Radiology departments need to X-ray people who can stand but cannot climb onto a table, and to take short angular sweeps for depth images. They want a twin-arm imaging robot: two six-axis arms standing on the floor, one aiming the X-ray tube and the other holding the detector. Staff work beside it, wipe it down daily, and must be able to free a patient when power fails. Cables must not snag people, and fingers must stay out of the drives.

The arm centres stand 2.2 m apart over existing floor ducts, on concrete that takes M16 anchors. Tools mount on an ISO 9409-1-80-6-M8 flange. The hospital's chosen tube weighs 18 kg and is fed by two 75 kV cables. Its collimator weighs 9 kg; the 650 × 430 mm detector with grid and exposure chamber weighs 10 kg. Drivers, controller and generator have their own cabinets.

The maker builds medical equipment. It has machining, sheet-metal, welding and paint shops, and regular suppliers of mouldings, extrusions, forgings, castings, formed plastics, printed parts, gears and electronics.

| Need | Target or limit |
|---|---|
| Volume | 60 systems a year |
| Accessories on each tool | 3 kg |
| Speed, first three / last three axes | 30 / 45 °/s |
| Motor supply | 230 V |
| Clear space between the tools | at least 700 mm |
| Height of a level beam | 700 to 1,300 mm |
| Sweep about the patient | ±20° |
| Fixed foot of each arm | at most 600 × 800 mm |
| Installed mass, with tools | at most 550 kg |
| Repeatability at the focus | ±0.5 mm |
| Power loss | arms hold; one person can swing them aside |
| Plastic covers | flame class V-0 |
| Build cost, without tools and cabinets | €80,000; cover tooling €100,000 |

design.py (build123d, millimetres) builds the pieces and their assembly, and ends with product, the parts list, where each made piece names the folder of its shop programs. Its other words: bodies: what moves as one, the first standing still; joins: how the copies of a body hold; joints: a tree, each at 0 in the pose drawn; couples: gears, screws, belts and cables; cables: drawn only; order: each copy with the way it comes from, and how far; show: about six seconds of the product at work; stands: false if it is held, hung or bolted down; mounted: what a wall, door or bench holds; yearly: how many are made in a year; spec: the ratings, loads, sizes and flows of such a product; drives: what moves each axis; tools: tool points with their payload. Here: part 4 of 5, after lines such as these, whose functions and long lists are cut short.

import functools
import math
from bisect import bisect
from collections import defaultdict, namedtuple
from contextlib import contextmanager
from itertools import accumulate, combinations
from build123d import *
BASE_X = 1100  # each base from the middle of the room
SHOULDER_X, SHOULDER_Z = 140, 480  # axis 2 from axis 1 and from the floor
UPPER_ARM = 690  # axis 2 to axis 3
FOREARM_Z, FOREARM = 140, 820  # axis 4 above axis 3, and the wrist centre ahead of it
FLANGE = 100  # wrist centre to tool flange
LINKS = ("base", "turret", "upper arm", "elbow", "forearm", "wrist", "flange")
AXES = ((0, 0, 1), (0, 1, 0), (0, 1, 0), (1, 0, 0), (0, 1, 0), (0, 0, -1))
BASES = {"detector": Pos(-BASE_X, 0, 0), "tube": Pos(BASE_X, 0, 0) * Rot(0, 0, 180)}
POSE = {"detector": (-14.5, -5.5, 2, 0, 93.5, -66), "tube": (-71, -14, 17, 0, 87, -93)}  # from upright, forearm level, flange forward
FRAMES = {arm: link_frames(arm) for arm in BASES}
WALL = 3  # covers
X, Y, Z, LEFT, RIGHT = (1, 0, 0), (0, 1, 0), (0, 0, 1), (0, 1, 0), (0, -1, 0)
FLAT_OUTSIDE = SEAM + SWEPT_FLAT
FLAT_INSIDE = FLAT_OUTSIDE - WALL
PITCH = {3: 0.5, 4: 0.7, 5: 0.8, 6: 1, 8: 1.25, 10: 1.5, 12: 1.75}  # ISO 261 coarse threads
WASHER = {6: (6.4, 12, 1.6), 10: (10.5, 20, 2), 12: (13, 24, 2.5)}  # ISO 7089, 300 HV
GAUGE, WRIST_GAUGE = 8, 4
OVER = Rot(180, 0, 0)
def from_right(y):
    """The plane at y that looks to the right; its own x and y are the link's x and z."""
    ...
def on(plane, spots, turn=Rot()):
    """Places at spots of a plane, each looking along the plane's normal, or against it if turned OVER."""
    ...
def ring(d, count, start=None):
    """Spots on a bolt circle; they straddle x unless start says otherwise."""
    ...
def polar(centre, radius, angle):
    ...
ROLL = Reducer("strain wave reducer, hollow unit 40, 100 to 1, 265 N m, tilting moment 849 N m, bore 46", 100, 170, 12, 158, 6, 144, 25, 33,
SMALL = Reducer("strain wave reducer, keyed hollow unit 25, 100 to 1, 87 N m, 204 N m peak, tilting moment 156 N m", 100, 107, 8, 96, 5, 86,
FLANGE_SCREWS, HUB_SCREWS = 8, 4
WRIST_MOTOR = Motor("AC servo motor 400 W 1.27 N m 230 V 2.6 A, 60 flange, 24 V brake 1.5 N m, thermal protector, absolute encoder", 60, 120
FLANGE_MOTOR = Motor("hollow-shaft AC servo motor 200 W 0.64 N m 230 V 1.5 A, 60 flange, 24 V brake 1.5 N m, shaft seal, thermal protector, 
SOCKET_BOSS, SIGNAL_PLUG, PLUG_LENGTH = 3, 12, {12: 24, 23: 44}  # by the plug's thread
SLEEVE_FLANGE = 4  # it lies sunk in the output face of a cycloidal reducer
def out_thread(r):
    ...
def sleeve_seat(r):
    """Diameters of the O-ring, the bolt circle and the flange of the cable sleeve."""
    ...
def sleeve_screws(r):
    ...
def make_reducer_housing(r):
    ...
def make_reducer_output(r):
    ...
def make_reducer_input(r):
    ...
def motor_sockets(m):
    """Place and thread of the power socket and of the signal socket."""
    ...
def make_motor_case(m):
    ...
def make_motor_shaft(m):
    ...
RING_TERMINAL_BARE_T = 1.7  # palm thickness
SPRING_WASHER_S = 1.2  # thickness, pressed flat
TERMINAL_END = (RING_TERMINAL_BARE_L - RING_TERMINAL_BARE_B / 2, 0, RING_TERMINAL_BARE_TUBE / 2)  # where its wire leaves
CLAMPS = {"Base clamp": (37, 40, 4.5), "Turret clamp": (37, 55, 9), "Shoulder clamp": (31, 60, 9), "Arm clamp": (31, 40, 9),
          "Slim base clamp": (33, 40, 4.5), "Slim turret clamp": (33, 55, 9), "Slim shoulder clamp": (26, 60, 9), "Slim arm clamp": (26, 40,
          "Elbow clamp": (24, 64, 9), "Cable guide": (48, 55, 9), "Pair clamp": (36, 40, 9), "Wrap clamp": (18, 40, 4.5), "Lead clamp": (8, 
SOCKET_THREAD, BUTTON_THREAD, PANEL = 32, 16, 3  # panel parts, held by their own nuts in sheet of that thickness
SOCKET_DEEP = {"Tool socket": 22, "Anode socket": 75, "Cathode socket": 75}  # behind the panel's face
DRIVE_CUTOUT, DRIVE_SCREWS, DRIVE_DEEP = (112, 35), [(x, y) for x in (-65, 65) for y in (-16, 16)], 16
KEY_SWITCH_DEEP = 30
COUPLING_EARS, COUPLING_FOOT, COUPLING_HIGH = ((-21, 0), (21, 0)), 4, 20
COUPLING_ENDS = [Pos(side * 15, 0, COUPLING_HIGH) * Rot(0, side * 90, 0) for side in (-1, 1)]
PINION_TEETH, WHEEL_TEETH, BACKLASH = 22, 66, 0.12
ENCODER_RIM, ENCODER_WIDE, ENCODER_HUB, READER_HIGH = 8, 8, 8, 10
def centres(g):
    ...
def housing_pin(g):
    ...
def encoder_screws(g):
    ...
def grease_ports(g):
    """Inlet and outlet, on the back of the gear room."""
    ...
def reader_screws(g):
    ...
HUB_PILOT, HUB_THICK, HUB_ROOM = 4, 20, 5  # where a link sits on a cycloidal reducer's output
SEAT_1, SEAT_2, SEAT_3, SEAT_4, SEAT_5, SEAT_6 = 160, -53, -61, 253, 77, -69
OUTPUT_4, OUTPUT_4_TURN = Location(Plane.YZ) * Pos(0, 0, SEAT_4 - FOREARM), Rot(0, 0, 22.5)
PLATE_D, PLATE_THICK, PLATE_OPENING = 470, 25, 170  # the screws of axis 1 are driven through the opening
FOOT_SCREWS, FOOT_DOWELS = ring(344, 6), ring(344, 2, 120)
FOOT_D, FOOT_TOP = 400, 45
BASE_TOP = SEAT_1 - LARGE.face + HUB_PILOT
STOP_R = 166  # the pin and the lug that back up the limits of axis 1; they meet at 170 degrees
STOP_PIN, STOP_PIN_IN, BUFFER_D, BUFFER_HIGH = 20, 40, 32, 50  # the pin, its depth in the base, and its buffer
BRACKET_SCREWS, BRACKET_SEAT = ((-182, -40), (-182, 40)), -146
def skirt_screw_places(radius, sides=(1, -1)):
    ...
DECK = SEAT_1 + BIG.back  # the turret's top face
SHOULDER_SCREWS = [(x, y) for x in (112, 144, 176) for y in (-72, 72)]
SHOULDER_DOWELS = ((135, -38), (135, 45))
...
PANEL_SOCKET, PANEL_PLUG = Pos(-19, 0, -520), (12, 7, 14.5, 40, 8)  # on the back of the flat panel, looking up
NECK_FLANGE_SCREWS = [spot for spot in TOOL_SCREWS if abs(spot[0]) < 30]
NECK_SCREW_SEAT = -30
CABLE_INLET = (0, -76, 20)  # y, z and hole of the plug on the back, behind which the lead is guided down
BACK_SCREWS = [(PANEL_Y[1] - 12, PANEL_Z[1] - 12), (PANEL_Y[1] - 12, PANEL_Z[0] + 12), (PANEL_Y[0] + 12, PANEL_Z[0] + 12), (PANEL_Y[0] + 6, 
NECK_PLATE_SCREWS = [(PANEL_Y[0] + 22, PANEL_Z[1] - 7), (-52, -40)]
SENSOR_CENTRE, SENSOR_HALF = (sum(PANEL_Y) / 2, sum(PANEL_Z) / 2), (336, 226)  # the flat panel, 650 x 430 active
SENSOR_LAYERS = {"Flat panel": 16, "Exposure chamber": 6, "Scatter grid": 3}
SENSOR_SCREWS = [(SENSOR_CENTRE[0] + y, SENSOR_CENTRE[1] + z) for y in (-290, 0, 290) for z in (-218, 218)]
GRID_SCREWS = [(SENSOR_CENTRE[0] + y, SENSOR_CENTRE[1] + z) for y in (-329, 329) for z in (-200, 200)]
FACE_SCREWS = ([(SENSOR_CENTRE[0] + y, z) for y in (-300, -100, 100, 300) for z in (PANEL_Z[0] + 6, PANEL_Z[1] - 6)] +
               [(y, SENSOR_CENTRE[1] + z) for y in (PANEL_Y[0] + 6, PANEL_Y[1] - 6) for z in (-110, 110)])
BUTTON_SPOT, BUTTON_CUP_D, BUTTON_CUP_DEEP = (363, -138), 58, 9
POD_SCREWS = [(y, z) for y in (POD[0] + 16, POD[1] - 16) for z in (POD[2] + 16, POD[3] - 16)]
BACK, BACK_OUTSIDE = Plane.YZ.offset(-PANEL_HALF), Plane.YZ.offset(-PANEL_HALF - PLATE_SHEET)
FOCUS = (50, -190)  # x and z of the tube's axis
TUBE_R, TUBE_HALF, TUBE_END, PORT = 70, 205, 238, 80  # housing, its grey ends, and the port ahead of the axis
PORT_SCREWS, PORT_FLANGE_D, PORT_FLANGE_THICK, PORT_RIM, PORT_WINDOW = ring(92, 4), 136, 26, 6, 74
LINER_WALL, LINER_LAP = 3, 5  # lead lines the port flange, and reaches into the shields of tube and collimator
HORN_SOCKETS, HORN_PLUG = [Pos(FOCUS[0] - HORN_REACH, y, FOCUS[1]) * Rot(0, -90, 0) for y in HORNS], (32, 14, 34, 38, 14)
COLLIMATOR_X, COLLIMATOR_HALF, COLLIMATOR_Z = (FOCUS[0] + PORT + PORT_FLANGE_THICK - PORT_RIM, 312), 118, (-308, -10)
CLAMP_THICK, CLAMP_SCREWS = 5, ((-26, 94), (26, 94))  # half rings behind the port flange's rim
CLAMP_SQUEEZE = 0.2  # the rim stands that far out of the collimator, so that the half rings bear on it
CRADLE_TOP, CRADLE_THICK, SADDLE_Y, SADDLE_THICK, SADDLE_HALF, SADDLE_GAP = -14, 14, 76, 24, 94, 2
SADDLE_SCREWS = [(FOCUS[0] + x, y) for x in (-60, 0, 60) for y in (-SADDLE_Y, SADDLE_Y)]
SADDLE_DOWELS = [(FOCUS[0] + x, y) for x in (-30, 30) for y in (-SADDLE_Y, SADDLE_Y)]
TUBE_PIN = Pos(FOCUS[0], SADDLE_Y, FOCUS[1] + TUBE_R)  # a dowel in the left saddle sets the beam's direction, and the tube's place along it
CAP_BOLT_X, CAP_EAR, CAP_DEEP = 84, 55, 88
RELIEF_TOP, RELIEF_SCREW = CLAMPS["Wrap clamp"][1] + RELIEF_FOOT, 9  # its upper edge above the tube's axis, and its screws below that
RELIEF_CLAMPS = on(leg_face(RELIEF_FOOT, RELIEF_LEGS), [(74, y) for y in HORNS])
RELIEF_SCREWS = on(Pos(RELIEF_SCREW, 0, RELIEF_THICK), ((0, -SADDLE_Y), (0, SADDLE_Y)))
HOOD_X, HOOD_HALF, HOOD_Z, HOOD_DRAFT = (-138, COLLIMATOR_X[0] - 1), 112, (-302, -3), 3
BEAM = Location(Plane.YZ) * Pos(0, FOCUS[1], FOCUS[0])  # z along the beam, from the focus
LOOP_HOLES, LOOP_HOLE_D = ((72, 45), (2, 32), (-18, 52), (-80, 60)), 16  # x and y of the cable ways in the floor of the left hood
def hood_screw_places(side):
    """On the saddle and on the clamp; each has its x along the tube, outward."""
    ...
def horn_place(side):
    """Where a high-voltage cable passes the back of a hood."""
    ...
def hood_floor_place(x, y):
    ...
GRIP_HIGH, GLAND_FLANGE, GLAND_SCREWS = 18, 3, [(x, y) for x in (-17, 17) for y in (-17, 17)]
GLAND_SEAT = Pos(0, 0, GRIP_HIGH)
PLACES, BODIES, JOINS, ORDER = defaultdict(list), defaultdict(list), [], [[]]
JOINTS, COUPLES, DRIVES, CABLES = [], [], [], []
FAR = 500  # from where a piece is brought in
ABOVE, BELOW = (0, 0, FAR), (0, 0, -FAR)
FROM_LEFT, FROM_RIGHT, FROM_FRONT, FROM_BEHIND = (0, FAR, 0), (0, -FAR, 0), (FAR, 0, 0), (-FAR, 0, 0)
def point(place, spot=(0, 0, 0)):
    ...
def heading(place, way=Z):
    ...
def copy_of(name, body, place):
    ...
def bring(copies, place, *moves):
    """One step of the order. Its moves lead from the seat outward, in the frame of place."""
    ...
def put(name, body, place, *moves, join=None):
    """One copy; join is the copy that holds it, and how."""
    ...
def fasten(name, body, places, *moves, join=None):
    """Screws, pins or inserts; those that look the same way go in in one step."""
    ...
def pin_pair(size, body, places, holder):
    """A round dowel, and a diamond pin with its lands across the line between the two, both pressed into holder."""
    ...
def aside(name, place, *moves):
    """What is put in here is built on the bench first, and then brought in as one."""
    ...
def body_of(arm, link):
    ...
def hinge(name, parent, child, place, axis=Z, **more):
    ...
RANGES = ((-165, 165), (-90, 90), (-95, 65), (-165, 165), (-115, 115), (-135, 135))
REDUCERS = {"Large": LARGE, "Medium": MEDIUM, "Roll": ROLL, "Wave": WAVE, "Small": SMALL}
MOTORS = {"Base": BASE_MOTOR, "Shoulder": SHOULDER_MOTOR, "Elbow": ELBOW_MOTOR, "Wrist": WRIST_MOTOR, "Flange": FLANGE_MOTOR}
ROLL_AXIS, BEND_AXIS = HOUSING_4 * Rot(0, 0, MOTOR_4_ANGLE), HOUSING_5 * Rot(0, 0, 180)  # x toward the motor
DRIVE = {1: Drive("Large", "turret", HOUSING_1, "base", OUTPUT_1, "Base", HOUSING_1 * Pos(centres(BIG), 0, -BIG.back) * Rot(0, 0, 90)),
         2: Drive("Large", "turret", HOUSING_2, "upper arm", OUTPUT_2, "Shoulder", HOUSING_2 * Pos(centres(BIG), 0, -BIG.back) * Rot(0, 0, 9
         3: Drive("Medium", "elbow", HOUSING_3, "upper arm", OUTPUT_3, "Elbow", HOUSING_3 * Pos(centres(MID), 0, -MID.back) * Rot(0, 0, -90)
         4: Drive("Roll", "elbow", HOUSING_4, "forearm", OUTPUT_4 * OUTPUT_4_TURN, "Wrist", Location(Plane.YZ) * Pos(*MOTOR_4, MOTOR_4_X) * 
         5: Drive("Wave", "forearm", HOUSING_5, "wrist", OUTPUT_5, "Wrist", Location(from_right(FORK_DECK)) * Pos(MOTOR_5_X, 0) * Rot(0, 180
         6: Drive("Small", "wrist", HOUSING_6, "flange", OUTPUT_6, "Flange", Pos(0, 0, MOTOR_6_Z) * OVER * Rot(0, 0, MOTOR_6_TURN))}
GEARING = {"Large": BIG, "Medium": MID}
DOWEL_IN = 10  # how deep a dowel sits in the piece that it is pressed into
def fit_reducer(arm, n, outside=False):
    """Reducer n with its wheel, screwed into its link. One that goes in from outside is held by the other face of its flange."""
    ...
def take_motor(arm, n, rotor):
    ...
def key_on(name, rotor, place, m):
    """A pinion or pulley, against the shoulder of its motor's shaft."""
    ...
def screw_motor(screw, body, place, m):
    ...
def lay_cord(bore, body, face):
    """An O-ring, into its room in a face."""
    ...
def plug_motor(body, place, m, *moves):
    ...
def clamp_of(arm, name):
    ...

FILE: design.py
def fit_earth(body, place, screw="Cap screw M5x10"):
    put("Earth terminal", body, place, (0, 0, 60))
    put("Lock washer", body, place * Pos(0, 0, RING_TERMINAL_BARE_T), (0, 0, 60))
    fasten(screw, body, [place * Pos(0, 0, RING_TERMINAL_BARE_T + SPRING_WASHER_S)])


def fit_gear_joint(arm, n, casting, motor_screw):
    """Reducer, cable sleeve with its seals and encoder, grease ports and motor of axis 1, 2 or 3: a closed unit, which is greased and tried on the bench."""
    d, rotor = DRIVE[n], f"{arm} rotor {n}"
    g, body, out = GEARING[d.size], body_of(arm, d.link), body_of(arm, d.out_link)
    front, output = FRAMES[arm][d.link] * d.housing, FRAMES[arm][d.out_link] * d.output
    back, band = front * Pos(0, 0, -g.back), output * Pos(0, 0, -g.back - 1) * OVER
    fasten("Diamond pin 8x16", body, [front * housing_pin(g) * Pos(0, 0, -GAUGE)], join=(casting, "press"))
    lay_cord(g.reducer.body, body, front)
    wheel = fit_reducer(arm, n)
    put(f"{d.size} seal", body, back, BELOW, join=(casting, "press"))
    lay_cord(sleeve_seat(g.reducer)[0], out, output * Pos(0, 0, g.reducer.face - SLEEVE_FLANGE))
    put(f"{d.size} sleeve", out, output)
    fasten("Cap screw M4x10", out, [output * place for place in sleeve_screws(g.reducer)])
    with aside(f"{arm} encoder ring {n}", band):
        put(f"{d.size} encoder ring", out, band)
        fasten("Set screw M4x6", out, [band * place for place in encoder_screws(g)])
    put(f"{d.size} encoder reader", body, back * OVER)
    fasten("Cap screw M3x16", body, on(back * OVER * Pos(0, 0, READER_HIGH), reader_screws(g)))
    inlet, outlet = on(back, grease_ports(g), OVER)
    fasten("Grease nipple", body, [inlet])
    fasten("Sealing ring", body, [outlet])
    fasten("Cap screw M6x10", body, [outlet * Pos(0, 0, 1)])
    lay_cord(g.motor.pilot, body, back * Pos(centres(g), 0) * OVER)
    with aside(f"{arm} motor {n}", back, BELOW):
        place, m, _ = take_motor(arm, n, rotor)
        small = key_on(f"{d.size} pinion", rotor, place, m)
        plug_motor(body, place, m)
    screw_motor(motor_screw, body, place, m)
    hinge(rotor, body, rotor, place)
    COUPLES.append({"follows": rotor, "drive": f"{arm} input {n}", "ratio": -WHEEL_TEETH / PINION_TEETH, "between": [small, wheel]})


def on_washers(screw, d, body, places):
    fasten(f"Washer M{d}", body, places)
    fasten(screw, body, [place * Pos(0, 0, WASHER[d][2]) for place in places])


def fit_hub(arm, n, screw):
    d = DRIVE[n]
    r = REDUCERS[d.size]
    on_washers(screw, r.out_screw, body_of(arm, d.out_link), on(FRAMES[arm][d.out_link] * d.output * Pos(0, 0, r.face + HUB_THICK), ring(r.out_pcd, r.out_count)))


def belt_motor(arm, n, plate, plate_place):
    """A wrist motor on its plate, with its pulley."""
    rotor = f"{arm} rotor {n}"
    place, m, body = take_motor(arm, n, rotor)
    put(plate, body, plate_place, [c * FAR for c in heading(plate_place.inverse() * place)])
    screw_motor("Cap screw M5x12", body, place, m)
    hinge(rotor, body, rotor, place)
    return key_on("Motor pulley", rotor, place, m)


def lay_belt(arm, n, name, b, axis, pulleys):
    link = DRIVE[n].link
    belt = copy_of(name, body_of(arm, link), FRAMES[arm][link] * axis * Pos(0, 0, belt_plane(b)))
    ORDER[-1].append({"put": [belt], "in_place": "wound"})  # it is endless, and slips over its pulleys while the motor is slid in
    COUPLES.append({"follows": f"{arm} rotor {n}", "drive": f"{arm} input {n}", "between": pulleys, "belt": belt})


def fit_far_cover(arm, link, name, posts, strips, hollow=()):
    frame, body = FRAMES[arm][link], body_of(arm, link)
    with aside(f"{arm} {name.lower()}", frame, FROM_LEFT):
        cover = put(name, body, frame)
        for key in strips:
            put(f"{name.split()[0]} strip {key}", body, frame, FROM_RIGHT, join=(cover, "glue"))
        for key, spot in posts.items():
            post = put(f"{name.split()[0]} post {key}", body, frame, FROM_RIGHT, join=(cover, "glue"))
            fasten("Insert M5", body, on(frame * Location(from_right(-FLAT_INSIDE)), [spot]), join=(post, "press"))  # all inserts are knurled and set hot
        for post, place in hollow:
            put(post, body, frame * place, BELOW, join=(cover, "glue"))
    fasten("Cap screw M5x14", body, [frame * place * Pos(0, 0, BOSS_FLOOR) for _, place in hollow], (0, 0, 200))
    fasten("Button screw M5x12", body, on(frame * Location(from_right(-FLAT_OUTSIDE)), posts.values()))


def build_column(arm):
    """Turret and shoulder bracket with their drives."""
    frame, body = FRAMES[arm]["turret"], body_of(arm, "turret")
    turret = put("Turret", body, frame)
    fasten("Cable guide", body, [frame * place for place in TURRET_GUIDES])
    fasten(clamp_of(arm, "Turret clamp"), body, [frame * TURRET_CABLE_CLAMP])
    fit_gear_joint(arm, 1, turret, "Cap screw M8x25")
    fit_earth(body, frame * TURRET_EARTH)
    pin_pair("10x20", body, on(frame * Pos(0, 0, DECK - DOWEL_IN), SHOULDER_DOWELS), turret)
    with aside(f"{arm} shoulder", frame, (0, 0, 30), FROM_FRONT):
        fit_gear_joint(arm, 2, put("Shoulder bracket", body, frame), "Cap screw M8x25")
        fasten(clamp_of(arm, "Shoulder clamp"), body, [frame * SHOULDER_CABLE_CLAMP])
    fasten("Cap screw M12x35", body, on(frame * Pos(0, 0, DECK - HUB_THICK), SHOULDER_SCREWS, OVER))


def sockets_of(arm):
    return {name: spot for name, spot in SOCKET_SPOTS.items() if arm == "tube" or name == "Tool socket"}


def build_connector_panel(arm):
    bracket = FRAMES[arm]["base"] * BRACKET_PLACE
    panel, board = bracket * BRACKET_PANEL, bracket * BOARD_SEAT
    sheet = put("Connector bracket", "floor", bracket)
    fit_earth("floor", bracket * BRACKET_EARTH, "Cap screw M5x8")
    fasten(clamp_of(arm, "Base clamp"), "floor", [bracket * BASE_CABLE_CLAMP])
    fasten("Board standoff", "floor", on(board, BOARD_HOLES), (0, 0, 8), FROM_BEHIND)
    put("Brake board", "floor", board * Pos(0, 0, BOARD_STANDOFF), (0, 0, 3), (-45, 0, 0), ABOVE)
    fasten("Cap screw M3x6", "floor", on(board * Pos(0, 0, BOARD_STANDOFF + BOARD_THICK), BOARD_HOLES), (0, 0, 30), (-45, 0, 0), ABOVE)
    for k, place in enumerate(BRACKET_FEET, 1):
        with aside(f"{arm} foot {k}", bracket, BELOW):
            bring([copy_of(f"Levelling foot {part}", "floor", bracket * place * Pos(0, 0, LEVELLER_H - BRACKET_THICK - FOOT_TOP)) for part in ("stud", "base")], bracket, BELOW)
            put("Nut M8", "floor", bracket * place * Pos(0, 0, -BRACKET_THICK) * OVER, BELOW)
    put("Shelf pad", "floor", bracket * leg_face(BRACKET_FOOT, BRACKET_LEGS) * Pos(0.55 * SHELF, 0, -BRACKET_THICK) * OVER, join=(sheet, "glue"))
    for name, spot in sockets_of(arm).items():
        put(name, "floor", panel * Pos(*spot), (0, 0, -45), FROM_FRONT)
        put("Socket nut", "floor", panel * Pos(*spot, -PANEL) * OVER, BELOW)
    put("Drive socket", "floor", panel * Pos(*DRIVE_SPOT))
    fasten("Cap screw M4x10", "floor", on(panel * Pos(*DRIVE_SPOT, 4), DRIVE_SCREWS), (0, 0, 120))
    put("Release battery", "floor", panel * Pos(*BATTERY_SPOT))
    fasten("Cap screw M4x10", "floor", on(panel * Pos(*BATTERY_SPOT, 3), BATTERY_EARS), (0, 0, 120))
    put("Lead grommet", "floor", panel * Pos(*LEAD_SPOT))
    fasten("Box standoff", "floor", on(panel, BOX_SCREWS))


def build_base(arm):
    """On trestles: floor plate, base and connector panel. The column is lowered into them, and screwed on from below."""
    base = FRAMES[arm]["base"]
    plate, post = put("Floor plate", "floor", base), base * Pos(STOP_R, 0, BASE_TOP)
    pin_pair("10x28", "floor", on(base * Pos(0, 0, PLATE_THICK - 14), FOOT_DOWELS), plate)
    casting = put("Base", "floor", base)
    fasten("Cap screw M12x35", "floor", on(base * Pos(0, 0, FOOT_TOP), FOOT_SCREWS))
    pin = put("Stop pin", "floor", post * Pos(0, 0, -STOP_PIN_IN), join=(casting, "press"))
    put("Stop buffer", "floor", post, join=(pin, "press"))
    with aside(f"{arm} connector panel", base, FROM_BEHIND):
        build_connector_panel(arm)
    fasten("Cap screw M6x14", "floor", on(base * Pos(0, 0, FOOT_TOP + BRACKET_THICK), BRACKET_SCREWS))


def fit_skirts(arm):
    """They go on when the arm is anchored."""
    base = FRAMES[arm]["base"]
    for name, place in (("Left skirt", base * Rot(0, 0, 90)), ("Right skirt", base * Rot(0, 0, -90))):
        with aside(f"{arm} {name.lower()}", place, FROM_FRONT):
            skirt = put(name, "floor", place)
            put("Trim ring", "floor", place * Pos(0, 0, DRUM_TOP + RIM_BOND), join=(skirt, "glue"))
    fasten("Button screw M5x12", "floor", [base * place for place in skirt_screw_places(PLATE_D / 2 + WALL)])


def fit_rear_box(arm):
    base = FRAMES[arm]["base"]
    panel = base * BRACKET_PLACE * BRACKET_PANEL
    put("Drive plug", "floor", panel * Pos(*DRIVE_SPOT))
    for name, spot in sockets_of(arm).items():  # the tool's plug is turned to pass the one below it
        put(name.replace("socket", "plug"), "floor", panel * Pos(*spot) * Rot(0, 0, -22 * (name == "Tool socket")))
    with aside(f"{arm} rear box", base, FROM_BEHIND):
        box = put("Rear box", "floor", base)
        for name, place in release_places().items():
            put("Button washer", "floor", base * place, (0, 0, 60))
            put(name, "floor", base * place * Pos(0, 0, WASHER_THICK), (0, 0, 60))
            put("Button nut", "floor", base * place, (0, 0, -60))
        put("Rear collar", "floor", base, FROM_FRONT, join=(box, "glue"))
    fasten("Cover washer", "floor", [base * place for place in box_screw_places()])
    fasten("Button screw M5x12", "floor", [base * place * Pos(0, 0, WASHER_THICK) for place in box_screw_places()])


def build_wrist_head(arm):
    frames, body = FRAMES[arm], body_of(arm, "wrist")
    head = put("Wrist head", body, frames["wrist"])
    fit_reducer(arm, 6)
    flange = put("Tool flange", body_of(arm, "flange"), frames["flange"], BELOW)
    fasten("Cap screw M5x14", body_of(arm, "flange"), on(frames["flange"] * Pos(0, 0, TOOL_PILOT_DEEP) * OVER, ring(SMALL.out_pcd, SMALL.out_count)))
    fasten("Diamond pin 8x20", body_of(arm, "flange"), on(frames["flange"] * Pos(0, 0, DOWEL_IN), [TOOL_DOWEL], OVER), join=(flange, "press"))
    return head


def leads_of(arm, names):
    return [name for name in names if name not in {"detector": ("anode", "cathode", "supply"), "tube": ("panel",)}[arm]]


def build_forearm(arm):
    """Tube, fork and wrist, one after the other on reducer 4, so that a straight driver reaches each screw."""
    frame, wrist, body, head_body = FRAMES[arm]["forearm"], FRAMES[arm]["wrist"], body_of(arm, "forearm"), body_of(arm, "wrist")
    start = frame * OUTPUT_4 * Pos(0, 0, ROLL.face)
    put("Roll sleeve", body, start)
    tube = put("Forearm tube", body, start)
    fasten("Cap screw M8x25", body, on(start * OUTPUT_4_TURN * Pos(0, 0, TUBE_FLANGE), ring(ROLL.out_pcd, ROLL.out_count)), ABOVE)
    put("Tube insert", body, frame * TUBE_INSERT, (0, 0, 60), join=(tube, "press"))
    fasten("Dowel 6x20", body, on(frame * Location(Plane.YZ.offset(FORK_BACK - DOWEL_IN)), [FORK_DOWEL]), join=(tube, "press"))
    fork = put("Wrist fork", body, frame, FROM_FRONT)
    fasten("Cap screw M8x30", body, on(frame * Location(Plane.YZ.offset(FORK_SCREW_SEAT)), FORK_SCREWS), ABOVE)
    large = fit_reducer(arm, 5, outside=True)
    with aside(f"{arm} wrist head", frame, FROM_RIGHT):
        head = build_wrist_head(arm)
    fasten("Cap screw M6x16", head_body, on(wrist * Location(from_right(HEAD_SCREW_SEAT)), HEAD_SCREWS), ABOVE)
    place, m, _ = take_motor(arm, 6, f"{arm} input 6")
    screw_motor("Cap screw M5x16", head_body, place, m)
    put("Wrist cap", head_body, wrist)
    fasten("Cap screw M4x12", head_body, [wrist * screw * Pos(0, 0, BOSS_FLOOR) for screw in CAP_SCREWS], (0, 0, 32), FROM_RIGHT)
    deck = frame * Location(from_right(FORK_DECK)) * Pos(MOTOR_5_X, 0) * OVER
    with aside(f"{arm} motor 5", frame, FROM_LEFT):
        small = belt_motor(arm, 5, "Bend motor plate", deck)
    fasten("Cap screw M5x14", body, on(frame * Location(from_right(FORK_DECK + MOTOR_PLATE)), BEND_PLATE_SCREWS, OVER))
    lay_belt(arm, 5, "Bend belt", BEND_BELT, BEND_AXIS, [small, large])
    plug_motor(body, frame * DRIVE[5].motor_place, WRIST_MOTOR, (0, 0, 8), FROM_FRONT)
    inside = frame * Location(from_right(-CHEEK_INSIDE))
    pin_pair("6x20", body, on(inside * Pos(0, 0, -DOWEL_IN), CHEEK_DOWELS[::-1]), fork)  # the round one is nearer the bearing
    with aside(f"{arm} cheek", frame, FROM_RIGHT):
        cheek = put("Wrist cheek", body, frame)
        rings = [copy_of("Wrist bearing", body, inside), copy_of("Wrist bearing inner ring", head_body, inside)]
        bring(rings, inside, BELOW)
        JOINS.extend([[rings[0], cheek, "glue"], [rings[1], head, "press"]])
    fasten("Cap screw M6x25", body, on(inside * Pos(0, 0, CHEEK_THICK), CHEEK_SCREWS))
    put("Trunnion insert", head_body, wrist * TRUNNION_INSERT, (0, 0, 60), join=(head, "press"))
    for name in leads_of(arm, CHEEK_LEADS):
        (coupling, plug, _), place = CHEEK_LEADS[name], CHEEK_COUPLINGS[name]
        put(coupling, body, frame * place)
        fasten("Cap screw M5x12", body, on(frame * place * Pos(0, 0, COUPLING_FOOT), COUPLING_EARS))
        fasten(plug, body, [frame * place * end for end in COUPLING_ENDS])


def build_elbow(arm):
    """Elbow housing with the drives of axes 3 and 4, the forearm, and the covers of both."""
    frame, forearm, body, forearm_body = FRAMES[arm]["elbow"], FRAMES[arm]["forearm"], body_of(arm, "elbow"), body_of(arm, "forearm")
    housing = put("Elbow housing", body, frame)
    fasten("Pair clamp" if arm == "tube" else "Lead clamp", body, [frame * ELBOW_CABLE_CLAMPS[arm]])
    fasten("Elbow clamp", body, [frame * ELBOW_HARNESS_CLAMP])
    fit_earth(body, frame * ELBOW_EARTH)
    fit_gear_joint(arm, 3, housing, "Cap screw M6x20")
    large = fit_reducer(arm, 4)
    foot = frame * Location(Plane((ROLL_BRACKET_END, 0, MOTOR_4[1]), x_dir=X, z_dir=Y))
    with aside(f"{arm} motor 4", frame, FROM_LEFT):
        small = belt_motor(arm, 4, "Roll motor bracket", foot)
        plug_motor(body, frame * DRIVE[4].motor_place, WRIST_MOTOR)
    on_washers("Cap screw M6x20", 6, body, on(frame * Location(from_right(MOTOR_PLATE)), ROLL_BRACKET_BOLTS, OVER))
    lay_belt(arm, 4, "Roll belt", ROLL_BELT, ROLL_AXIS, [small, large])
    build_forearm(arm)
    for side, half in (("left", forearm), ("right", forearm * OVER)):
        with aside(f"{arm} forearm cover {side}", half, FROM_LEFT):
            cover = put("Forearm cover", forearm_body, half)
            for place in FOREARM_BOSSES:
                put("Forearm boss", forearm_body, half * place, (0, 0, -5), FROM_RIGHT, join=(cover, "glue"))
            put("Slot liner", forearm_body, half, FROM_RIGHT, join=(cover, "glue"))
        fasten("Cap screw M5x12", forearm_body, [half * place * Pos(0, 0, BOSS_FLOOR) for place in FOREARM_BOSSES])
    flat = frame * Location(from_right(-FLAT_OUTSIDE))
    with aside(f"{arm} elbow cover right", frame, FROM_RIGHT):
        cover = put("Elbow cover right", body, frame)
        put("Vent grille", body, frame, FROM_LEFT, join=(cover, "glue"))
        put("Hose grommet" if arm == "detector" else "Bundle grommet", body, flat * Pos(*TOOL_GROMMET[:2]))
        put("Blind grommet", body, flat * Pos(*SPARE_GROMMET[:2]))
    fasten("Button screw M5x12", body, on(flat, ELBOW_BOSSES))
    fit_far_cover(arm, "elbow", "Elbow cover left", ELBOW_POSTS, ELBOW_STRIPS)
    for outlet in ELBOW_OUTLETS:
        put("Outlet plug" if arm == "detector" else "Outlet grommet", body, frame * outlet, (0, 0, 60))


def fit_detector():
    frame, body = FRAMES["detector"]["flange"], "detector flange"
    neck = put("Detector neck", body, frame, BELOW)
    fasten("Cap screw M8x40", body, on(frame * Pos(0, 0, NECK_SCREW_SEAT), NECK_FLANGE_SCREWS, OVER), (0, 0, 120))
    pin_pair("6x20", body, on(frame * Pos(0, 0, PANEL_Z[1] + DOWEL_IN), NECK_DOWELS, OVER), neck)
    put("Detector frame", body, frame, BELOW)  # still empty, which leaves the driver room
    fasten("Cap screw M8x25", body, on(frame * Pos(0, 0, PANEL_Z[1] - FRAME_WALL), NECK_SCREWS, OVER), (0, 0, 200), FROM_BEHIND)
    x = WEB_FACE
    for name, thick in SENSOR_LAYERS.items():
        put(name, body, frame * Location(Plane.YZ.offset(x)))
        x += thick
    fasten("Cap screw M5x16", body, on(frame * Location(Plane.YZ.offset(WEB_FACE - FRAME_WEB + 2)), SENSOR_SCREWS, OVER))
    fasten("Cap screw M4x16", body, on(frame * Location(Plane.YZ.offset(x)), GRID_SCREWS))
    put("Carbon face", body, frame, FROM_FRONT)
    fasten("Countersunk screw M3x8", body, on(frame * Location(Plane.YZ.offset(PANEL_HALF + PLATE_SHEET)), FACE_SCREWS))
    put("Panel plug", body, frame * PANEL_SOCKET, (0, 0, 12), FROM_BEHIND)
    outside = frame * Location(BACK_OUTSIDE)
    with aside("detector back", frame, (-60, 0, 0), BELOW):
        back = put("Detector back", body, frame)
        cup = outside * Pos(*BUTTON_SPOT) * OVER
        put("Button cup", body, cup, BELOW, join=(back, "glue"))
        put("Enable button", body, cup * Pos(0, 0, -BUTTON_CUP_DEEP))
        put("Button nut", body, cup * Pos(0, 0, -BUTTON_CUP_DEEP), BELOW)
        with aside("detector pod", frame, FROM_BEHIND):
            pod = put("Detector pod", body, frame)
            fasten("Insert M4", body, on(outside, POD_SCREWS), join=(pod, "press"))
        fasten("Button screw M4x10", body, on(frame * Location(BACK), POD_SCREWS))
    with aside("neck plate", frame, FROM_BEHIND):
        put("Neck plate", body, frame)
        put("Neck grommet", body, outside * Pos(*CABLE_INLET[:2]) * OVER)
    fasten("Button screw M4x10", body, on(outside, BACK_SCREWS + NECK_PLATE_SCREWS, OVER))

def fit_tube_head():
    frame, body = FRAMES["tube"]["flange"], "tube flange"
    axis, beam = frame * Location(from_right(0)) * Pos(*FOCUS), frame * BEAM
    with aside("cradle", frame, BELOW):
        plate = put("Cradle plate", body, frame)
        for pair in (SADDLE_DOWELS[::2], SADDLE_DOWELS[1::2]):
            pin_pair("6x20", body, on(frame * Pos(0, 0, CRADLE_TOP - CRADLE_THICK + DOWEL_IN), pair, OVER), plate)
        left, _ = [put("Tube saddle", body, axis * Pos(0, 0, y), FROM_RIGHT) for y in (-SADDLE_Y, SADDLE_Y)]
        fasten("Dowel 8x16", body, [frame * TUBE_PIN * Pos(0, 0, DOWEL_IN) * OVER], join=(left, "press"))
        fasten("Cap screw M6x20", body, on(frame * Pos(0, 0, CRADLE_TOP - 6.5), SADDLE_SCREWS))
    fasten("Cap screw M8x40", body, on(frame * Pos(0, 0, CRADLE_TOP - CRADLE_THICK), TOOL_SCREWS, OVER))
    with aside("tube and collimator", frame, BELOW):
        put("X-ray tube", body, frame)
        put("Port flange", body, beam * Pos(0, 0, PORT))
        fasten("Cap screw M6x30", body, on(beam * Pos(0, 0, PORT + PORT_FLANGE_THICK - 7), PORT_SCREWS))
        put("Lead liner", body, beam * Pos(0, 0, PORT - LINER_LAP))
        rails = [frame * Pos(COLLIMATOR_X[1], side * 92, 0) * (Rot() if side > 0 else Pos(0, 0, sum(COLLIMATOR_Z)) * OVER) for side in (1, -1)]
        bring([copy_of("Collimator", body, frame), copy_of("Collimator window", body, frame), *(copy_of("Collimator rail", body, rail) for rail in rails)], frame, FROM_FRONT)
        for turn in (0, 180):
            clamp = beam * Pos(0, 0, COLLIMATOR_X[0] - FOCUS[0] - CLAMP_SQUEEZE) * Rot(0, 0, turn)
            put("Collimator clamp", body, clamp, FROM_LEFT)
            fasten("Cap screw M6x16", body, on(clamp * Pos(0, 0, -CLAMP_THICK), CLAMP_SCREWS, OVER), ABOVE)
    for y in (-SADDLE_Y, SADDLE_Y):
        put("Tube clamp", body, axis * Pos(0, 0, y), FROM_RIGHT)
        fasten("Cap screw M8x70", body, [axis * Pos(x, -CAP_EAR, y) * Rot(90, 0, 0) for x in (-CAP_BOLT_X, CAP_BOLT_X)], (0, 0, 120))
    fasten("Horn plug", body, [frame * place for place in HORN_SOCKETS])
    relief = frame * Location(Plane((FOCUS[0] - SADDLE_HALF, 0, FOCUS[1] + RELIEF_TOP), (0, 0, -1), (-1, 0, 0)))
    with aside("relief bracket", relief):
        put("Relief bracket", body, relief)
        fasten("Wrap clamp", body, [relief * place for place in RELIEF_CLAMPS])
    fasten("Cap screw M5x12", body, [relief * place for place in RELIEF_SCREWS])
    for name, side in (("Tube hood left", 1), ("Tube hood right", -1)):
        with aside(name.lower(), frame, (0, side * FAR / 2, 0)):
            hood = put(name, body, frame)
            put("Edge grommet", body, frame * horn_place(side), FROM_BEHIND)
            for boss, place in zip(("Hood boss back", "Hood boss floor"), hood_screw_places(side)):
                put(boss, body, frame * place, (0, 0, -5), FROM_BEHIND, join=(hood, "glue"))
            if side > 0:
                first, *middle, last = (frame * hood_floor_place(*spot) for spot in LOOP_HOLES)
                with aside("cable grip", last):
                    grip = put("Cable grip", body, last, join=(hood, "glue"))
                    fasten("Insert M4", body, on(last * GLAND_SEAT, GLAND_SCREWS), join=(grip, "press"))
                    put("Cable gland", body, last * GLAND_SEAT)
                    fasten("Button screw M4x10", body, on(last * GLAND_SEAT * Pos(0, 0, GLAND_FLANGE), GLAND_SCREWS))
                fasten("Sleeve grommet", body, [first])
                fasten("Loop grommet", body, middle)
        fasten("Cap screw M5x12", body, [frame * place * Pos(0, 0, BOSS_FLOOR) for place in hood_screw_places(side)], (0, 0, 120))


def build_arm(arm):
    frames = FRAMES[arm]
    base, turret, upper = frames["base"], frames["turret"], frames["upper arm"]
    turret_body, upper_body = body_of(arm, "turret"), body_of(arm, "upper arm")
    for n, link in enumerate(LINKS[1:], 1):
        hinge(f"{arm} axis {n}", body_of(arm, LINKS[n - 1]), body_of(arm, link), frames[link], AXES[n - 1], range=[end - POSE[arm][n - 1] for end in RANGES[n - 1]])
    build_base(arm)
    with aside(f"{arm} column", base):
        build_column(arm)
    fit_hub(arm, 1, "Cap screw M12x40")
    with aside(f"{arm} dome right", turret, FROM_RIGHT):
        dome = put("Dome right", turret_body, turret)
        put("Dome hatch", turret_body, turret, FROM_LEFT, join=(dome, "glue"))
    fasten("Button screw M5x12", turret_body, on(turret * Location(from_right(-FLAT_OUTSIDE)), DOME_BOSSES))
    fit_far_cover(arm, "turret", "Dome left", DOME_POSTS, DOME_STRIPS, [("Dome post front", DOME_FRONT_SEAT)])
    fit_skirts(arm)
    fit_rear_box(arm)
    with aside(f"{arm} upper arm", upper, FROM_RIGHT):
        put("Upper arm", upper_body, upper)
        fit_earth(upper_body, upper * ARM_EARTH)
        fasten(clamp_of(arm, "Arm clamp"), upper_body, [upper * ARM_CABLE_CLAMP])
        put("Outlet guide", upper_body, upper, FROM_RIGHT)
        fasten("Cap screw M4x10", upper_body, on(upper * Location(from_right(OUTLET_SEAT - 3)), OUTLET_SCREWS))
        put("Arm cover inner", upper_body, upper, FROM_LEFT)
    fit_hub(arm, 2, "Cap screw M12x40")
    with aside(f"{arm} elbow", upper, FROM_LEFT):
        build_elbow(arm)
    fit_hub(arm, 3, "Cap screw M10x35")
    with aside(f"{arm} arm cover", upper, FROM_RIGHT):
        cover = put("Arm cover outer", upper_body, upper)
        for place in on(upper * Location(from_right(ARM_POST_SEAT)), ARM_COVER_SCREWS):
            post = put("Arm post", upper_body, place, BELOW, join=(cover, "glue"))
            fasten("Insert M5", upper_body, [place * OVER], join=(post, "press"))
    fasten("Button screw M5x30", upper_body, on(upper * Location(from_right(ARM_COVER_INSIDE + WALL)), ARM_COVER_SCREWS, OVER))
    fit_detector() if arm == "detector" else fit_tube_head()


BODIES["floor"] = []
for arm_name in BASES:
    with aside(f"{arm_name} arm", Pos(), (0, 0, 4 * FAR)):
        build_arm(arm_name)


# Every lead is one length of robot cable that bears 180 degrees of twist a metre, from its contacts in the base to its own plug. They run as one bundle, which is clamped on both sides
# of each joint: in the base, on the turret, on the shoulder, in the upper arm and in the elbow, and by rubber inserts in the forearm tube and the wrist's trunnion. No lead branches off before a clamp.
# Between the clamps the leads lie loose: in a loop round motor 1, in a loop over motor 3 for axis 4, and in coils round axis 5.
UPRIGHT = {"base": Vector(), "turret": Vector(), "upper arm": Vector(SHOULDER_X, 0, SHOULDER_Z), "elbow": Vector(SHOULDER_X, 0, SHOULDER_Z + UPPER_ARM)}
BUNDLE_BEND, WRIST_BEND, WRIST_BUNDLE = 50, 34, 18  # radii of bend, and the diameter of the four leads for the wrist
BLACK_LEAD, MOTOR_LEAD, GREY_LEAD, PALE_WRAP, EARTH_LEAD, SIGNAL_LEAD = "black rubber", "orange rubber", "grey rubber", "#e4e4e6 rubber", "#9bb42c rubber", "#2f7d4f rubber"
# Each lead's diameter, the last stretch of the bundle in which it runs, and about where it lies in the base's clamp.
LEADS = {"power 1": (11, 0, 6, -11), "power 2": (11, 0, -6, -11), "signal 1": (SIGNAL_D, 0, 13, -7), "signal 2": (SIGNAL_D, 0, -13, -7), "encoder 1": (4, 0, 0, -16), "turret earth": (4, 0, 0, -5),
         "encoder 2": (4, 1, 4, -2), "arm earth": (4, 1, -4, -2), "panel": (8, 1, 0, -2), "anode": (11, 1, -12, 1), "cathode": (11, 1, 12, 1), "supply": (6, 1, 0, -1),
         "power 3": (POWER_D, 2, 4, 5), "signal 3": (SIGNAL_D, 2, 11, 9), "power 4": (POWER_D, 2, -4, 5), "signal 4": (SIGNAL_D, 2, -11, 9), "encoder 3": (4, 2, 1, 9), "elbow earth": (4, 2, -1, 9),
         "power 5": (POWER_D, 3, 7, 12), "signal 5": (SIGNAL_D, 3, 2, 15), "power 6": (POWER_D, 3, -7, 12), "signal 6": (SIGNAL_D, 3, -2, 15)}
LEAD_FINISH = {"power": MOTOR_LEAD, "signal": SIGNAL_LEAD, "encoder": BLACK_LEAD}


def cable(arm, d, finish, corners):
    """A cable through (link, spot, bend) corners, each rounded to its bend or to 3.4 diameters, where the straights allow it."""
    spots = [Vector(point(FRAMES[arm][link], spot)) for link, spot, _ in corners]
    runs = [b - a for a, b in zip(spots, spots[1:])]
    wants = [0, *((bend or 3.4 * d) * math.tan(math.radians(a.get_angle(b)) / 2) for a, b, (*_, bend) in zip(runs, runs[1:], corners[1:])), 0]
    share = [min(1, run.length / (a + b or 1)) for run, a, b in zip(runs, wants, wants[1:])]
    through = [(0, spots[0], runs[0])]
    for k in range(1, len(runs)):
        back = wants[k] * min(share[k - 1:k + 1])
        through += [(k, spots[k] - runs[k - 1].normalized() * back, runs[k - 1]), (k, spots[k] + runs[k].normalized() * back, runs[k])]
    through.append((-1, spots[-1], runs[-1]))
    through = through[:1] + [a for a, b in zip(through[1:], through[2:]) if min((a[1] - b[1]).length, (a[1] - spots[0]).length) > 3] + through[-1:]
    CABLES.append({"d": d, "finish": finish, "through": [[body_of(arm, corners[k][0]), point(Pos(spot)), heading(Pos(), way.normalized())] for k, spot, way in through]})


def via(link, *spots, bend=0):
    return [(link, spot, bend) for spot in spots]


def strand(way, off):
    """The corners of one lead in a bundle that follows a way; off is where it lies from the bundle's middle at the start."""
    spots = [UPRIGHT[link] + Vector(spot) for link, spot, _ in way]
    runs, off, corners = [(b - a).normalized() for a, b in zip(spots, spots[1:])], Vector(off), []
    for (link, spot, bend), before, after in zip(way, runs[:1] + runs, runs + runs[-1:]):
        mitre, inward = before + after, after - before * after.dot(before)
        shift = off - before * (off.dot(mitre) / before.dot(mitre))
        corners.append((link, tuple(Vector(spot) + shift), bend and bend - off.dot(inward) / max(inward.length, 1e-6)))
        off = shift - after * shift.dot(after)
    return corners


def lead(link, place, straight):
    """From a terminal, straight out along its axis."""
    return via(link, point(place), point(place, (0, 0, straight)))


def on_panel(*spots):
    return via("base", *(point(BRACKET_PLACE * BRACKET_PANEL, spot) for spot in spots))


def socket_lead(name, straight):
    return on_panel((*SOCKET_SPOTS[name], -SOCKET_DEEP[name]), (*SOCKET_SPOTS[name], -SOCKET_DEEP[name] - straight))


def drive_lead(up, across, straight=25):
    return on_panel((DRIVE_SPOT[0] + up, across, -DRIVE_DEEP), (DRIVE_SPOT[0] + up, across, -DRIVE_DEEP - straight))


def board_lead(header, straight):
    return lead("base", BRACKET_PLACE * BOARD_SEAT * Pos(*BOARD_HEADERS[header], BOARD_STANDOFF + BOARD_THICK), straight)[::-1]


def earth_lead(link, place, straight=15):
    return lead(link, place * Pos(*TERMINAL_END) * Rot(0, 65, 0), straight)[::-1]


def plug_lead(name, straight):
    """Into the motor, of a lead such as "power 3"."""
    d = DRIVE[int(name[-1])]
    socket, thread = motor_sockets(MOTORS[d.motor])[name.startswith("signal")]
    return lead(d.link, d.motor_place * socket * Pos(0, 0, PLUG_LENGTH.get(thread, 0)), straight)[::-1]


def reader_lead(n, straight=20):
    d = DRIVE[n]
    g = GEARING[d.size]
    return lead(d.link, d.housing * Pos(reader_screws(g)[0][0], 0, -g.back - READER_HIGH) * OVER, straight)[::-1]


def coupling_lead(name, end, straight):
    return lead("forearm", CHEEK_COUPLINGS[name] * COUPLING_ENDS[end] * Pos(0, 0, PLUG_LENGTH[12]), straight)


def through_clamp(link, place, name, *along):
    """Corners on the axis of a clamp's ring."""
    return via(link, *(point(place, (x, 0, CLAMPS[name][1])) for x in along), bend=BUNDLE_BEND)


# The bundle's middle, in four stretches: down the base's window, up the sleeve of axis 1 and round motor 1; through the sleeve of axis 2;
# up the arm and through the sleeve of axis 3; and back over motor 3 into the sleeve of axis 4.
STRETCHES = (through_clamp("base", BRACKET_PLACE * BASE_CABLE_CLAMP, "Base clamp", 24, -26) + via("base", (-98, 0, 48), (0, 0, 48), (0, 0, 130), bend=BUNDLE_BEND) +
             via("turret", (0, 0, 240), (0, 0, 303), (0, -LOOP_HALF, 290), (-204, -LOOP_HALF, 289), (-204, LOOP_HALF, 289), bend=BUNDLE_BEND) +
             through_clamp("turret", TURRET_CABLE_CLAMP, "Turret clamp", 24),
             through_clamp("turret", SHOULDER_CABLE_CLAMP, "Shoulder clamp", -24, 76) + via("turret", (SHOULDER_X, 95, SHOULDER_Z), (SHOULDER_X, 30, SHOULDER_Z), bend=BUNDLE_BEND) +
             via("upper arm", (0, -95, 0), bend=BUNDLE_BEND) + through_clamp("upper arm", ARM_CABLE_CLAMP, "Arm clamp", -ARM_CABLE_CLAMP.position.Z, 22),
             via("upper arm", (5, -174, 200), (28, -174, 570), (0, -170, UPPER_ARM), (0, -100, UPPER_ARM), bend=BUNDLE_BEND) + via("elbow", (0, 10, 0), bend=BUNDLE_BEND) +
             through_clamp("elbow", ELBOW_HARNESS_CLAMP, "Elbow clamp", ELBOW_HARNESS_CLAMP.position.Z, -20),
             via("elbow", (-4, 60, 140), (-140, 60, 140), (-140, 62, 212), (70, 88, 200), (150, 88, FOREARM_Z), (178, 4, FOREARM_Z), (215, 4, FOREARM_Z), bend=WRIST_BEND))


def settled(bore, spots):
    """Where leads come to lie when a ring closes on them. The spots are complex numbers, across and up."""
    spots = dict(spots)
    for _ in range(200):
        for a, b in combinations(spots, 2):
            apart = spots[b] - spots[a]
            push = apart * max((LEADS[a][0] + LEADS[b][0]) / abs(apart) / 4 - 0.5, 0)
            spots[a], spots[b] = spots[a] - push, spots[b] + push
        spots = {name: spot * min(1, (bore - LEADS[name][0]) / 2 / abs(spot)) for name, spot in spots.items()}
    return spots


@functools.cache
def lie_of_leads(arm):
    """For each stretch, where its leads lie from the bundle's middle."""
    spots, lies = {name: complex(*LEADS[name][2:]) for name in leads_of(arm, LEADS)}, []
    for k, bore in enumerate((CLAMPS[clamp_of(arm, "Base clamp")][0], CLAMPS[clamp_of(arm, "Arm clamp")][0], CLAMPS["Elbow clamp"][0], WRIST_BUNDLE)):
        left = {name: spot for name, spot in spots.items() if LEADS[name][1] >= k}
        spots = settled(bore, {name: spot - sum(left.values()) / len(left) for name, spot in left.items()})
        lies.append(spots)
    return lies


def in_bundle(arm, name):
    """The corners of a lead from the base's clamp to the end of its last stretch."""
    way, corners = sum(STRETCHES, []), []
    for stretch, lie in zip(STRETCHES[:LEADS[name][1] + 1], lie_of_leads(arm)):
        corners += strand(way, (0, lie[name].real, lie[name].imag))[len(corners):len(corners) + len(stretch)]
    return corners


# The tool's cables cross axis 3 off its centre. They lie in loose waves up the arm, which can pay out 180 mm through the outlet guide; the joint's range takes 90.
ARM_WAVES = ((-28, 200), (122, 275), (-60, 365), (108, 440), (-33, 520))
# From the elbow to the tube's hood each high-voltage cable hangs free for 1460 mm or more; the ranges of axes 4 to 6 take 1410.
TUBE_LOOPS = (((320, 90, -310), (890, -600, -320)), ((150, 40, -315), (895, -595, -410)))


# Round axis 5 each lead lies in a plane of its own as a loose coil, which winds up and opens like a clock spring: its y, its outer and inner radius, and the angle at which it turns in.
WRIST_COILS, COIL_START = {"power 6": (-83, 66, 54, -450), "panel": (-92, 64, 46, -540), "signal 6": (-100, 64, 45, -630)}, 115
# Under the wrist cap each lead of motor 6 lies in a loop, which lets the motor be lowered into its reducer or lifted out:
# the y at which it turns off axis 5, and its corners from there to the motor
CAP_LOOPS = {"power 6": (-28, (-74, -40, -2), (-40, -52, 60), (-42, 3, 70), (-73, 0, 7)), "signal 6": (-26, (-54, -44, -38), (-62, 0, -7))}
PANEL_BOW = ((-20, 0, -165), (-20, -150, -200), (-20, -150, -290), (-20, 80, -340), (-20, 80, -425), (-19, 0, -435))  # behind the flat panel, the slack for axis 6


def down_the_forearm(name, y, z):
    """From its place in the sleeve of axis 4 to the tube's insert; what goes on to the cheek passes its window."""
    across = TUBE_LEADS[name][1]
    way = via("forearm", (TUBE_START + 20, y, z), (FORK_BACK - 70, *across), (FORK_BACK + 8, *across))
    if name not in CHEEK_LEADS:
        return way + plug_lead(name, 8)
    return way[:-1] + via("forearm", (CHEEK_WINDOW[0] - 2, *across)) + coupling_lead(name, 0, 29)[::-1]


def round_the_wrist(name):
    """From the coupling on the cheek to the axis of the trunnion's insert."""
    (y, outer, inner, end), (d, (x, z)) = WRIST_COILS[name], TRUNNION_LEADS[name]
    count = round((COIL_START - end) / 45)
    step = (end - COIL_START) / count
    turns = [polar((0, 0), (outer + (inner - outer) * k / count) / math.cos(math.radians(step / 2)), COIL_START + step * (k + 0.5)) for k in range(count)]
    bend = 3 * d + 1.5
    middle = polar((0, 0), inner - bend, end)
    curl = [polar(middle, bend / math.cos(math.radians(22.5)), end - angle) for angle in (22.5, 67.5, 112.5)]
    return (coupling_lead(name, 1, 16) + via("forearm", *((u, y, v) for u, v in turns), bend=inner) + via("forearm", *((u, y, v) for u, v in curl), bend=bend) +
            via("wrist", (x, y, z), bend=bend))


def up_the_waves(y):
    return via("upper arm", *((x, y, z) for x, z in ARM_WAVES), bend=36)


def over_the_elbow(off):
    """Past the hub, out of the guide, and in at the elbow's grommet."""
    x, z = TOOL_GROMMET[:2]
    return (via("upper arm", (-33 - off, -137, 620), (-33 - off, -137, 700), (OUTLET_X - off, -137, 742), (OUTLET_X - off, -137, 828), bend=56) +
            via("elbow", (x - 8, -145, z + 6 + off), (x, -85, z + off), (x, -70, z + off), bend=56))


def lay_drive_cables(arm):
    def wire(name, *ends, until=None):
        spot = lie_of_leads(arm)[0][name]
        cable(arm, LEADS[name][0], LEAD_FINISH.get(name.split()[0], EARTH_LEAD), drive_lead(20 + 1.7 * spot.imag, 0.9 * spot.real) + in_bundle(arm, name)[:until] + sum(ends, []))

    wire("power 1", via("turret", (95, 149, 323), (8, 187, 355), (-73, 169, 358)), plug_lead("power 1", 17))
    wire("signal 1", via("turret", (68, 105, 320), (65, 110, 345), (-1, 126, 361), (-54, 129, 370)), plug_lead("signal 1", 14))
    wire("power 2", via("turret", (88, 110, 265)), plug_lead("power 2", 22))
    wire("signal 2", via("turret", (71, 119, 258), (87, 135, 272)), plug_lead("signal 2", 10))
    wire("encoder 1", via("turret", (69, 126, 290), (63, 139, 307), (49, 122, 320), (44, 46, 290)), reader_lead(1, 8))
    wire("turret earth", via("turret", (71, 117, 281), (47, 133, 254)), earth_lead("turret", TURRET_EARTH, 8))
    wire("encoder 2", via("turret", (184, 116, 372)), reader_lead(2, 80), until=len(STRETCHES[0]) + 2)
    wire("arm earth", via("upper arm", (24, -134, 150), (44, -134, 147)), earth_lead("upper arm", ARM_EARTH))
    wire("power 3", via("elbow", (15, 91, 131), (39, 120, 154), (-22, 137, 149)), plug_lead("power 3", 20))
    wire("signal 3", via("elbow", (-30, 68, 124), (-37, 90, 134)), plug_lead("signal 3", 11))
    wire("power 4", via("elbow", (7, 74, 125), (61, 58, 164)), plug_lead("power 4", 19))
    wire("signal 4", via("elbow", (43, 75, 151)), plug_lead("signal 4", 19))
    wire("encoder 3", via("elbow", (0, 79, 134), (28, 79, 122), (45, 53, 6)), reader_lead(3, 18))
    wire("elbow earth", via("elbow", (-21, 47, 129), (-22, 16, 137)), earth_lead("elbow", ELBOW_EARTH, 8))
    for name in ("power 5", "signal 5", "power 6", "signal 6"):
        _, (_, y, z), _ = in_bundle(arm, name)[-1]
        wire(name, down_the_forearm(name, y, z - FOREARM_Z))
    for name, (y, *loop) in CAP_LOOPS.items():
        d, (x, z) = TRUNNION_LEADS[name]
        cable(arm, d, LEAD_FINISH[name.split()[0]], round_the_wrist(name) + via("wrist", (x, y, z), *loop, bend=3 * d + 1.5) + plug_lead(name, 10)[1:])
    cable(arm, 6, GREY_LEAD, drive_lead(-22, 13, 32) + board_lead("Cabinet", 10))
    cable(arm, 6, GREY_LEAD, drive_lead(-36, -2, 50) + board_lead("Brakes", 15))
    cable(arm, 4, EARTH_LEAD, drive_lead(-46, 12, 17) + via("base", (-292, 22, 78), (-290, 72, 68)) + earth_lead("base", BRACKET_PLACE * BRACKET_EARTH))
    # Through the panel's grommet; the leads of key switch and release socket have slack, so that the box can be drawn back.
    up, across = LEAD_SPOT
    starts = {"Battery": on_panel((up + 24, BATTERY_SPOT[1], BATTERY_SIZE[2]), (up + 24, BATTERY_SPOT[1], 50))}
    for (name, spot), deep in zip(RELEASE_SPOTS.items(), (KEY_SWITCH_DEEP, 10)):
        end = BOX_PLATE_GAP + WALL + WASHER_THICK - deep
        starts[name] = on_panel((*spot, end), (*spot, end - 16), (spot[0] + 8, across - 48, end - 16), (spot[0] - 26, across - 30, 42))
    for k, (header, start) in enumerate(starts.items()):
        x, y = polar(LEAD_SPOT, 2.6, 120 * k)
        cable(arm, 4, BLACK_LEAD, start + on_panel((x, y, 38), (x, y, -20 - 5 * k), (60, y + 12 * k + 8, -26 - 3 * k)) + board_lead(header, 15))


def lay_detector_cables():
    arm, (x, z), liner_top = "detector", TOOL_GROMMET[:2], MOTOR_6_Z + FLANGE_MOTOR.length
    _, y, low = point(ELBOW_CABLE_CLAMPS[arm], (0, 0, CLAMPS["Lead clamp"][1]))
    cable(arm, LEADS["panel"][0], BLACK_LEAD, socket_lead("Tool socket", 25) + in_bundle(arm, "panel") + up_the_waves(-140) + over_the_elbow(0) +
          via("elbow", (x + 12, y, low + 24), (x - 18, y, low), (-140, y, low), (-140, y, 208), (96, y, 204), (124, 22, FOREARM_Z), (165, -10, FOREARM_Z), (215, -10, FOREARM_Z), bend=WRIST_BEND) + down_the_forearm("panel", -10, 0))
    cable(arm, 22, PALE_WRAP, over_the_elbow(0))  # a corrugated hose round it
    # In at the trunnion, over motor 6, down the middle of axis 6, and in a bow to the foot of the panel.
    d, (x, z) = TRUNNION_LEADS["panel"]
    cable(arm, d, BLACK_LEAD, round_the_wrist("panel") + via("wrist", (x, -35, z), (x, -35, liner_top + 17), (0, 0, liner_top + 17), (0, 0, SEAT_6), bend=3.15 * d) +
          via("flange", (0, 0, -10), (-4, 0, -66), (*NECK_CABLE_WAY, -88)) + via("flange", *PANEL_BOW, bend=45) + via("flange", point(PANEL_SOCKET, (0, 0, PANEL_PLUG[3]))))
    cable(arm, 4, BLACK_LEAD, via("flange", (WEB_FACE, 363, -190), (-18, 363, -190), (-8, 363, -160), (-6, *BUTTON_SPOT), (-14, *BUTTON_SPOT)))


def lay_tube_cables():
    arm, (x, z), reach = "tube", TOOL_GROMMET[:2], CLAMPS["Pair clamp"][1]
    for name, side, outlet, horn, loop in zip(("anode", "cathode"), (-1, 1), ELBOW_OUTLETS, HORN_SOCKETS, TUBE_LOOPS):
        off, plug = 9 * side, horn * Pos(0, 0, HORN_PLUG[3])
        way = (over_the_elbow(off) + via("elbow", (x - 4, reach + off, z + 4 + off), (56, reach + off, 52), point(outlet, (0, 0, -55)), bend=56) +
               via("elbow", point(outlet, (0, 0, 130)), *loop, bend=120) + via("flange", point(plug, (0, 0, 140)), bend=120))
        cable(arm, LEADS[name][0], GREY_LEAD, socket_lead(f"{name.title()} socket", 29) + via("base", tuple(Vector(in_bundle(arm, name)[0][1]) - Vector(10, 0, 0))) + in_bundle(arm, name)[1:] +
              up_the_waves(-139 - 6 * side) + way + via("flange", point(plug)))
        cable(arm, 18, PALE_WRAP, way + via("flange", point(plug)))
    floor, box = HOOD_Z[0], FOCUS[1] - TUBE_R - 8
    a, b, c, d = LOOP_HOLES
    # The cathode's wrap also holds the tube's supply lead, which lies beside the high-voltage cable; both are drawn in its middle
    cable(arm, LEADS["supply"][0], GREY_LEAD, socket_lead("Tool socket", 25) + in_bundle(arm, "supply") + up_the_waves(-155) + way +
          via("flange", point(plug, (0, 0, 9)), (d[0] - 22, 45, box + 30), (*d, box), (*d, floor - 8)))
    sleeve, gland = ([point(hood_floor_place(*spot), (0, 0, out)) for out in outs] for spot, outs in ((a, (-28, 88)), (d, (90, 10))))
    cable(arm, 10, GREY_LEAD, via("flange", *sleeve, (*b, floor - 85), (*b, box + 26), bend=60))
    cable(arm, 10, GREY_LEAD, via("flange", (FOCUS[0] - 35, c[1], box + 10), (*c, box + 10), (*c, floor - 88), *gland))
    cable(arm, 6, GREY_LEAD, via("flange", (FOCUS[0] + 58, 50, box + 4), (COLLIMATOR_X[0], 50, box + 4)))


for arm_name in BASES:
    lay_drive_cables(arm_name)
lay_detector_cables()
lay_tube_cables()


# ---------------------------------------------------------------- at work
def aim(orbit, height, tilt=0):
    """Joint values that set tube and detector on a level beam through the middle of the room."""
    move = {}
    for arm, away, drop, aside_by in (("detector", 470, -SENSOR_CENTRE[1], SENSOR_CENTRE[0]), ("tube", 680, -FOCUS[1], 0)):
        x, y = polar(polar((BASE_X, 0), away, orbit + 180), aside_by, orbit - 90)
        out, up, forearm = math.hypot(x, y) - SHOULDER_X, height + drop + FLANGE - SHOULDER_Z, math.hypot(FOREARM, FOREARM_Z)
        span, swing = math.hypot(out, up), math.degrees(math.atan2(y, x))
        corner = lambda a, b, c: math.degrees(math.acos((a * a + b * b - c * c) / (2 * a * b)))
        lean = math.degrees(math.atan2(out, up)) - corner(UPPER_ARM, span, forearm)
        elbow = 90 + math.degrees(math.atan2(FOREARM_Z, FOREARM)) - corner(UPPER_ARM, forearm, span)
        for n, q in enumerate((swing, lean, elbow, tilt, 90 - lean - elbow, swing - orbit), 1):
            move[f"{arm} axis {n}"] = round(q - POSE[arm][n - 1])
    return move


SHOW = [{"move": aim(25, 850), "seconds": 1.8}, {"move": aim(0, 640), "seconds": 1.4}, {"move": aim(-25, 700), "seconds": 1.6}, {"move": aim(-25, 850, 20), "seconds": 1.2}]

# ---------------------------------------------------------------- the pieces
WHITE, BLACK, PRIMER, BRIGHT = "#eeeff2 paint", "#151517 paint", "grey paint", "aluminium"
PIECES, MAKERS = {}, {}


def made(material, finish, *names):
    for name in names:
        folder = name.lower().replace(" ", "_")
        PIECES[name], MAKERS[name] = {"folder": folder, "material": material, "finish": finish}, globals()["make_" + folder]


def bought(name, sold_as, maker, *sizes, **more):
    PIECES[name], MAKERS[name] = {"bought": sold_as, **more}, functools.partial(maker, *sizes)


def threads(d, length, places, male=False, pitch=None):
    return [{"male": male, "d": d, "pitch": pitch or PITCH[d], "from": point(place), "to": point(place, (0, 0, -length))} for place in places]


made("mild steel S235", "black paint", "Floor plate")
made("ductile iron", PRIMER, "Base", "Turret", "Shoulder bracket")
made("aluminium A356", BRIGHT, "Upper arm", "Elbow housing", "Wrist fork")
made("aluminium A356", WHITE, "Detector frame")
made("aluminium 6061-T6", BRIGHT, "Forearm tube", "Wrist cheek", "Wrist head", "Large pulley", "Roll pulley", "Cradle plate", "Tube saddle", "Tube clamp", "Port flange")
made("aluminium 6061-T6", "dark grey anodised aluminium", "Large sleeve", "Medium sleeve")
made("aluminium 6061-T6", WHITE, "Detector neck")
made("aluminium 5052-H32", "#dcdde2 paint", "Detector back", "Neck plate")

made("alloy steel 42CrMo4", "steel", "Large wheel", "Medium wheel", "Large pinion", "Medium pinion")
made("stainless steel 304", "stainless steel", "Tool flange", "Collimator clamp")
made("mild steel S235", "zinc steel", "Connector bracket", "Roll motor bracket", "Bend motor plate", "Relief bracket")
made("acetal (POM)", "black plastic", "Roll sleeve")
made("ABS V0", "#b4543c paint", "Trim ring")
made("ABS V0", BLACK, "Left skirt", "Right skirt")
made("ABS V0", WHITE, "Rear box", "Dome left", "Dome right", "Arm cover outer", "Arm cover inner", "Elbow cover left", "Elbow cover right", "Forearm cover", "Tube hood left", "Tube hood right")
made("PA12 V0", WHITE, "Wrist cap", "Slot liner", "Dome hatch", "Detector pod", "Button cup")
made("PA12 V0", BLACK, "Rear collar", "Vent grille")
made("PA12 V0", "white plastic", "Arm post", "Forearm boss", "Hood boss back", "Hood boss floor", "Cable grip", "Dome post front", *(f"Dome post {key}" for key in DOME_POSTS), *(f"Elbow post {key}" for key in ELBOW_POSTS))
made("PA12 V0", "white plastic", "Outlet guide", *(f"Dome strip {key}" for key in DOME_STRIPS), *(f"Elbow strip {key}" for key in ELBOW_STRIPS))
made("FR4", "green plastic", "Brake board")
STEEL = {"material": "steel", "finish": "steel"}
for size, unit in REDUCERS.items():
    bought(f"{size} reducer", unit.name, make_reducer_housing, unit, grams=round(0.65 * unit.grams), **STEEL)
    bought(f"{size} reducer output", unit.name, make_reducer_output, unit, grams=round(0.305 * unit.grams), **STEEL,
           threads=threads(unit.out_screw, out_thread(unit), on(Pos(0, 0, unit.face), ring(unit.out_pcd, unit.out_count))) +
           threads(4, 8, [place * Pos(0, 0, -SLEEVE_FLANGE) for place in sleeve_screws(unit) if size in GEARING]))
    bought(f"{size} reducer input", unit.name, make_reducer_input, unit, grams=round(0.045 * unit.grams), **STEEL,
           threads=threads(unit.hub_screw, unit.nose - 0.5, on(Pos(0, 0, -unit.depth - unit.nose), ring(unit.hub_pcd, HUB_SCREWS), OVER)) if unit.hub_pcd else [])
for size, unit in MOTORS.items():
    bought(f"{size} motor", unit.name, make_motor_case, unit, grams=round(0.97 * unit.grams), material="aluminium", finish="black paint",
           threads=[entry for place, thread in motor_sockets(unit) if thread for entry in threads(thread, 8, [place], pitch=1)])
    bought(f"{size} motor shaft", unit.name, make_motor_shaft, unit, grams=round(0.03 * unit.grams), **STEEL)
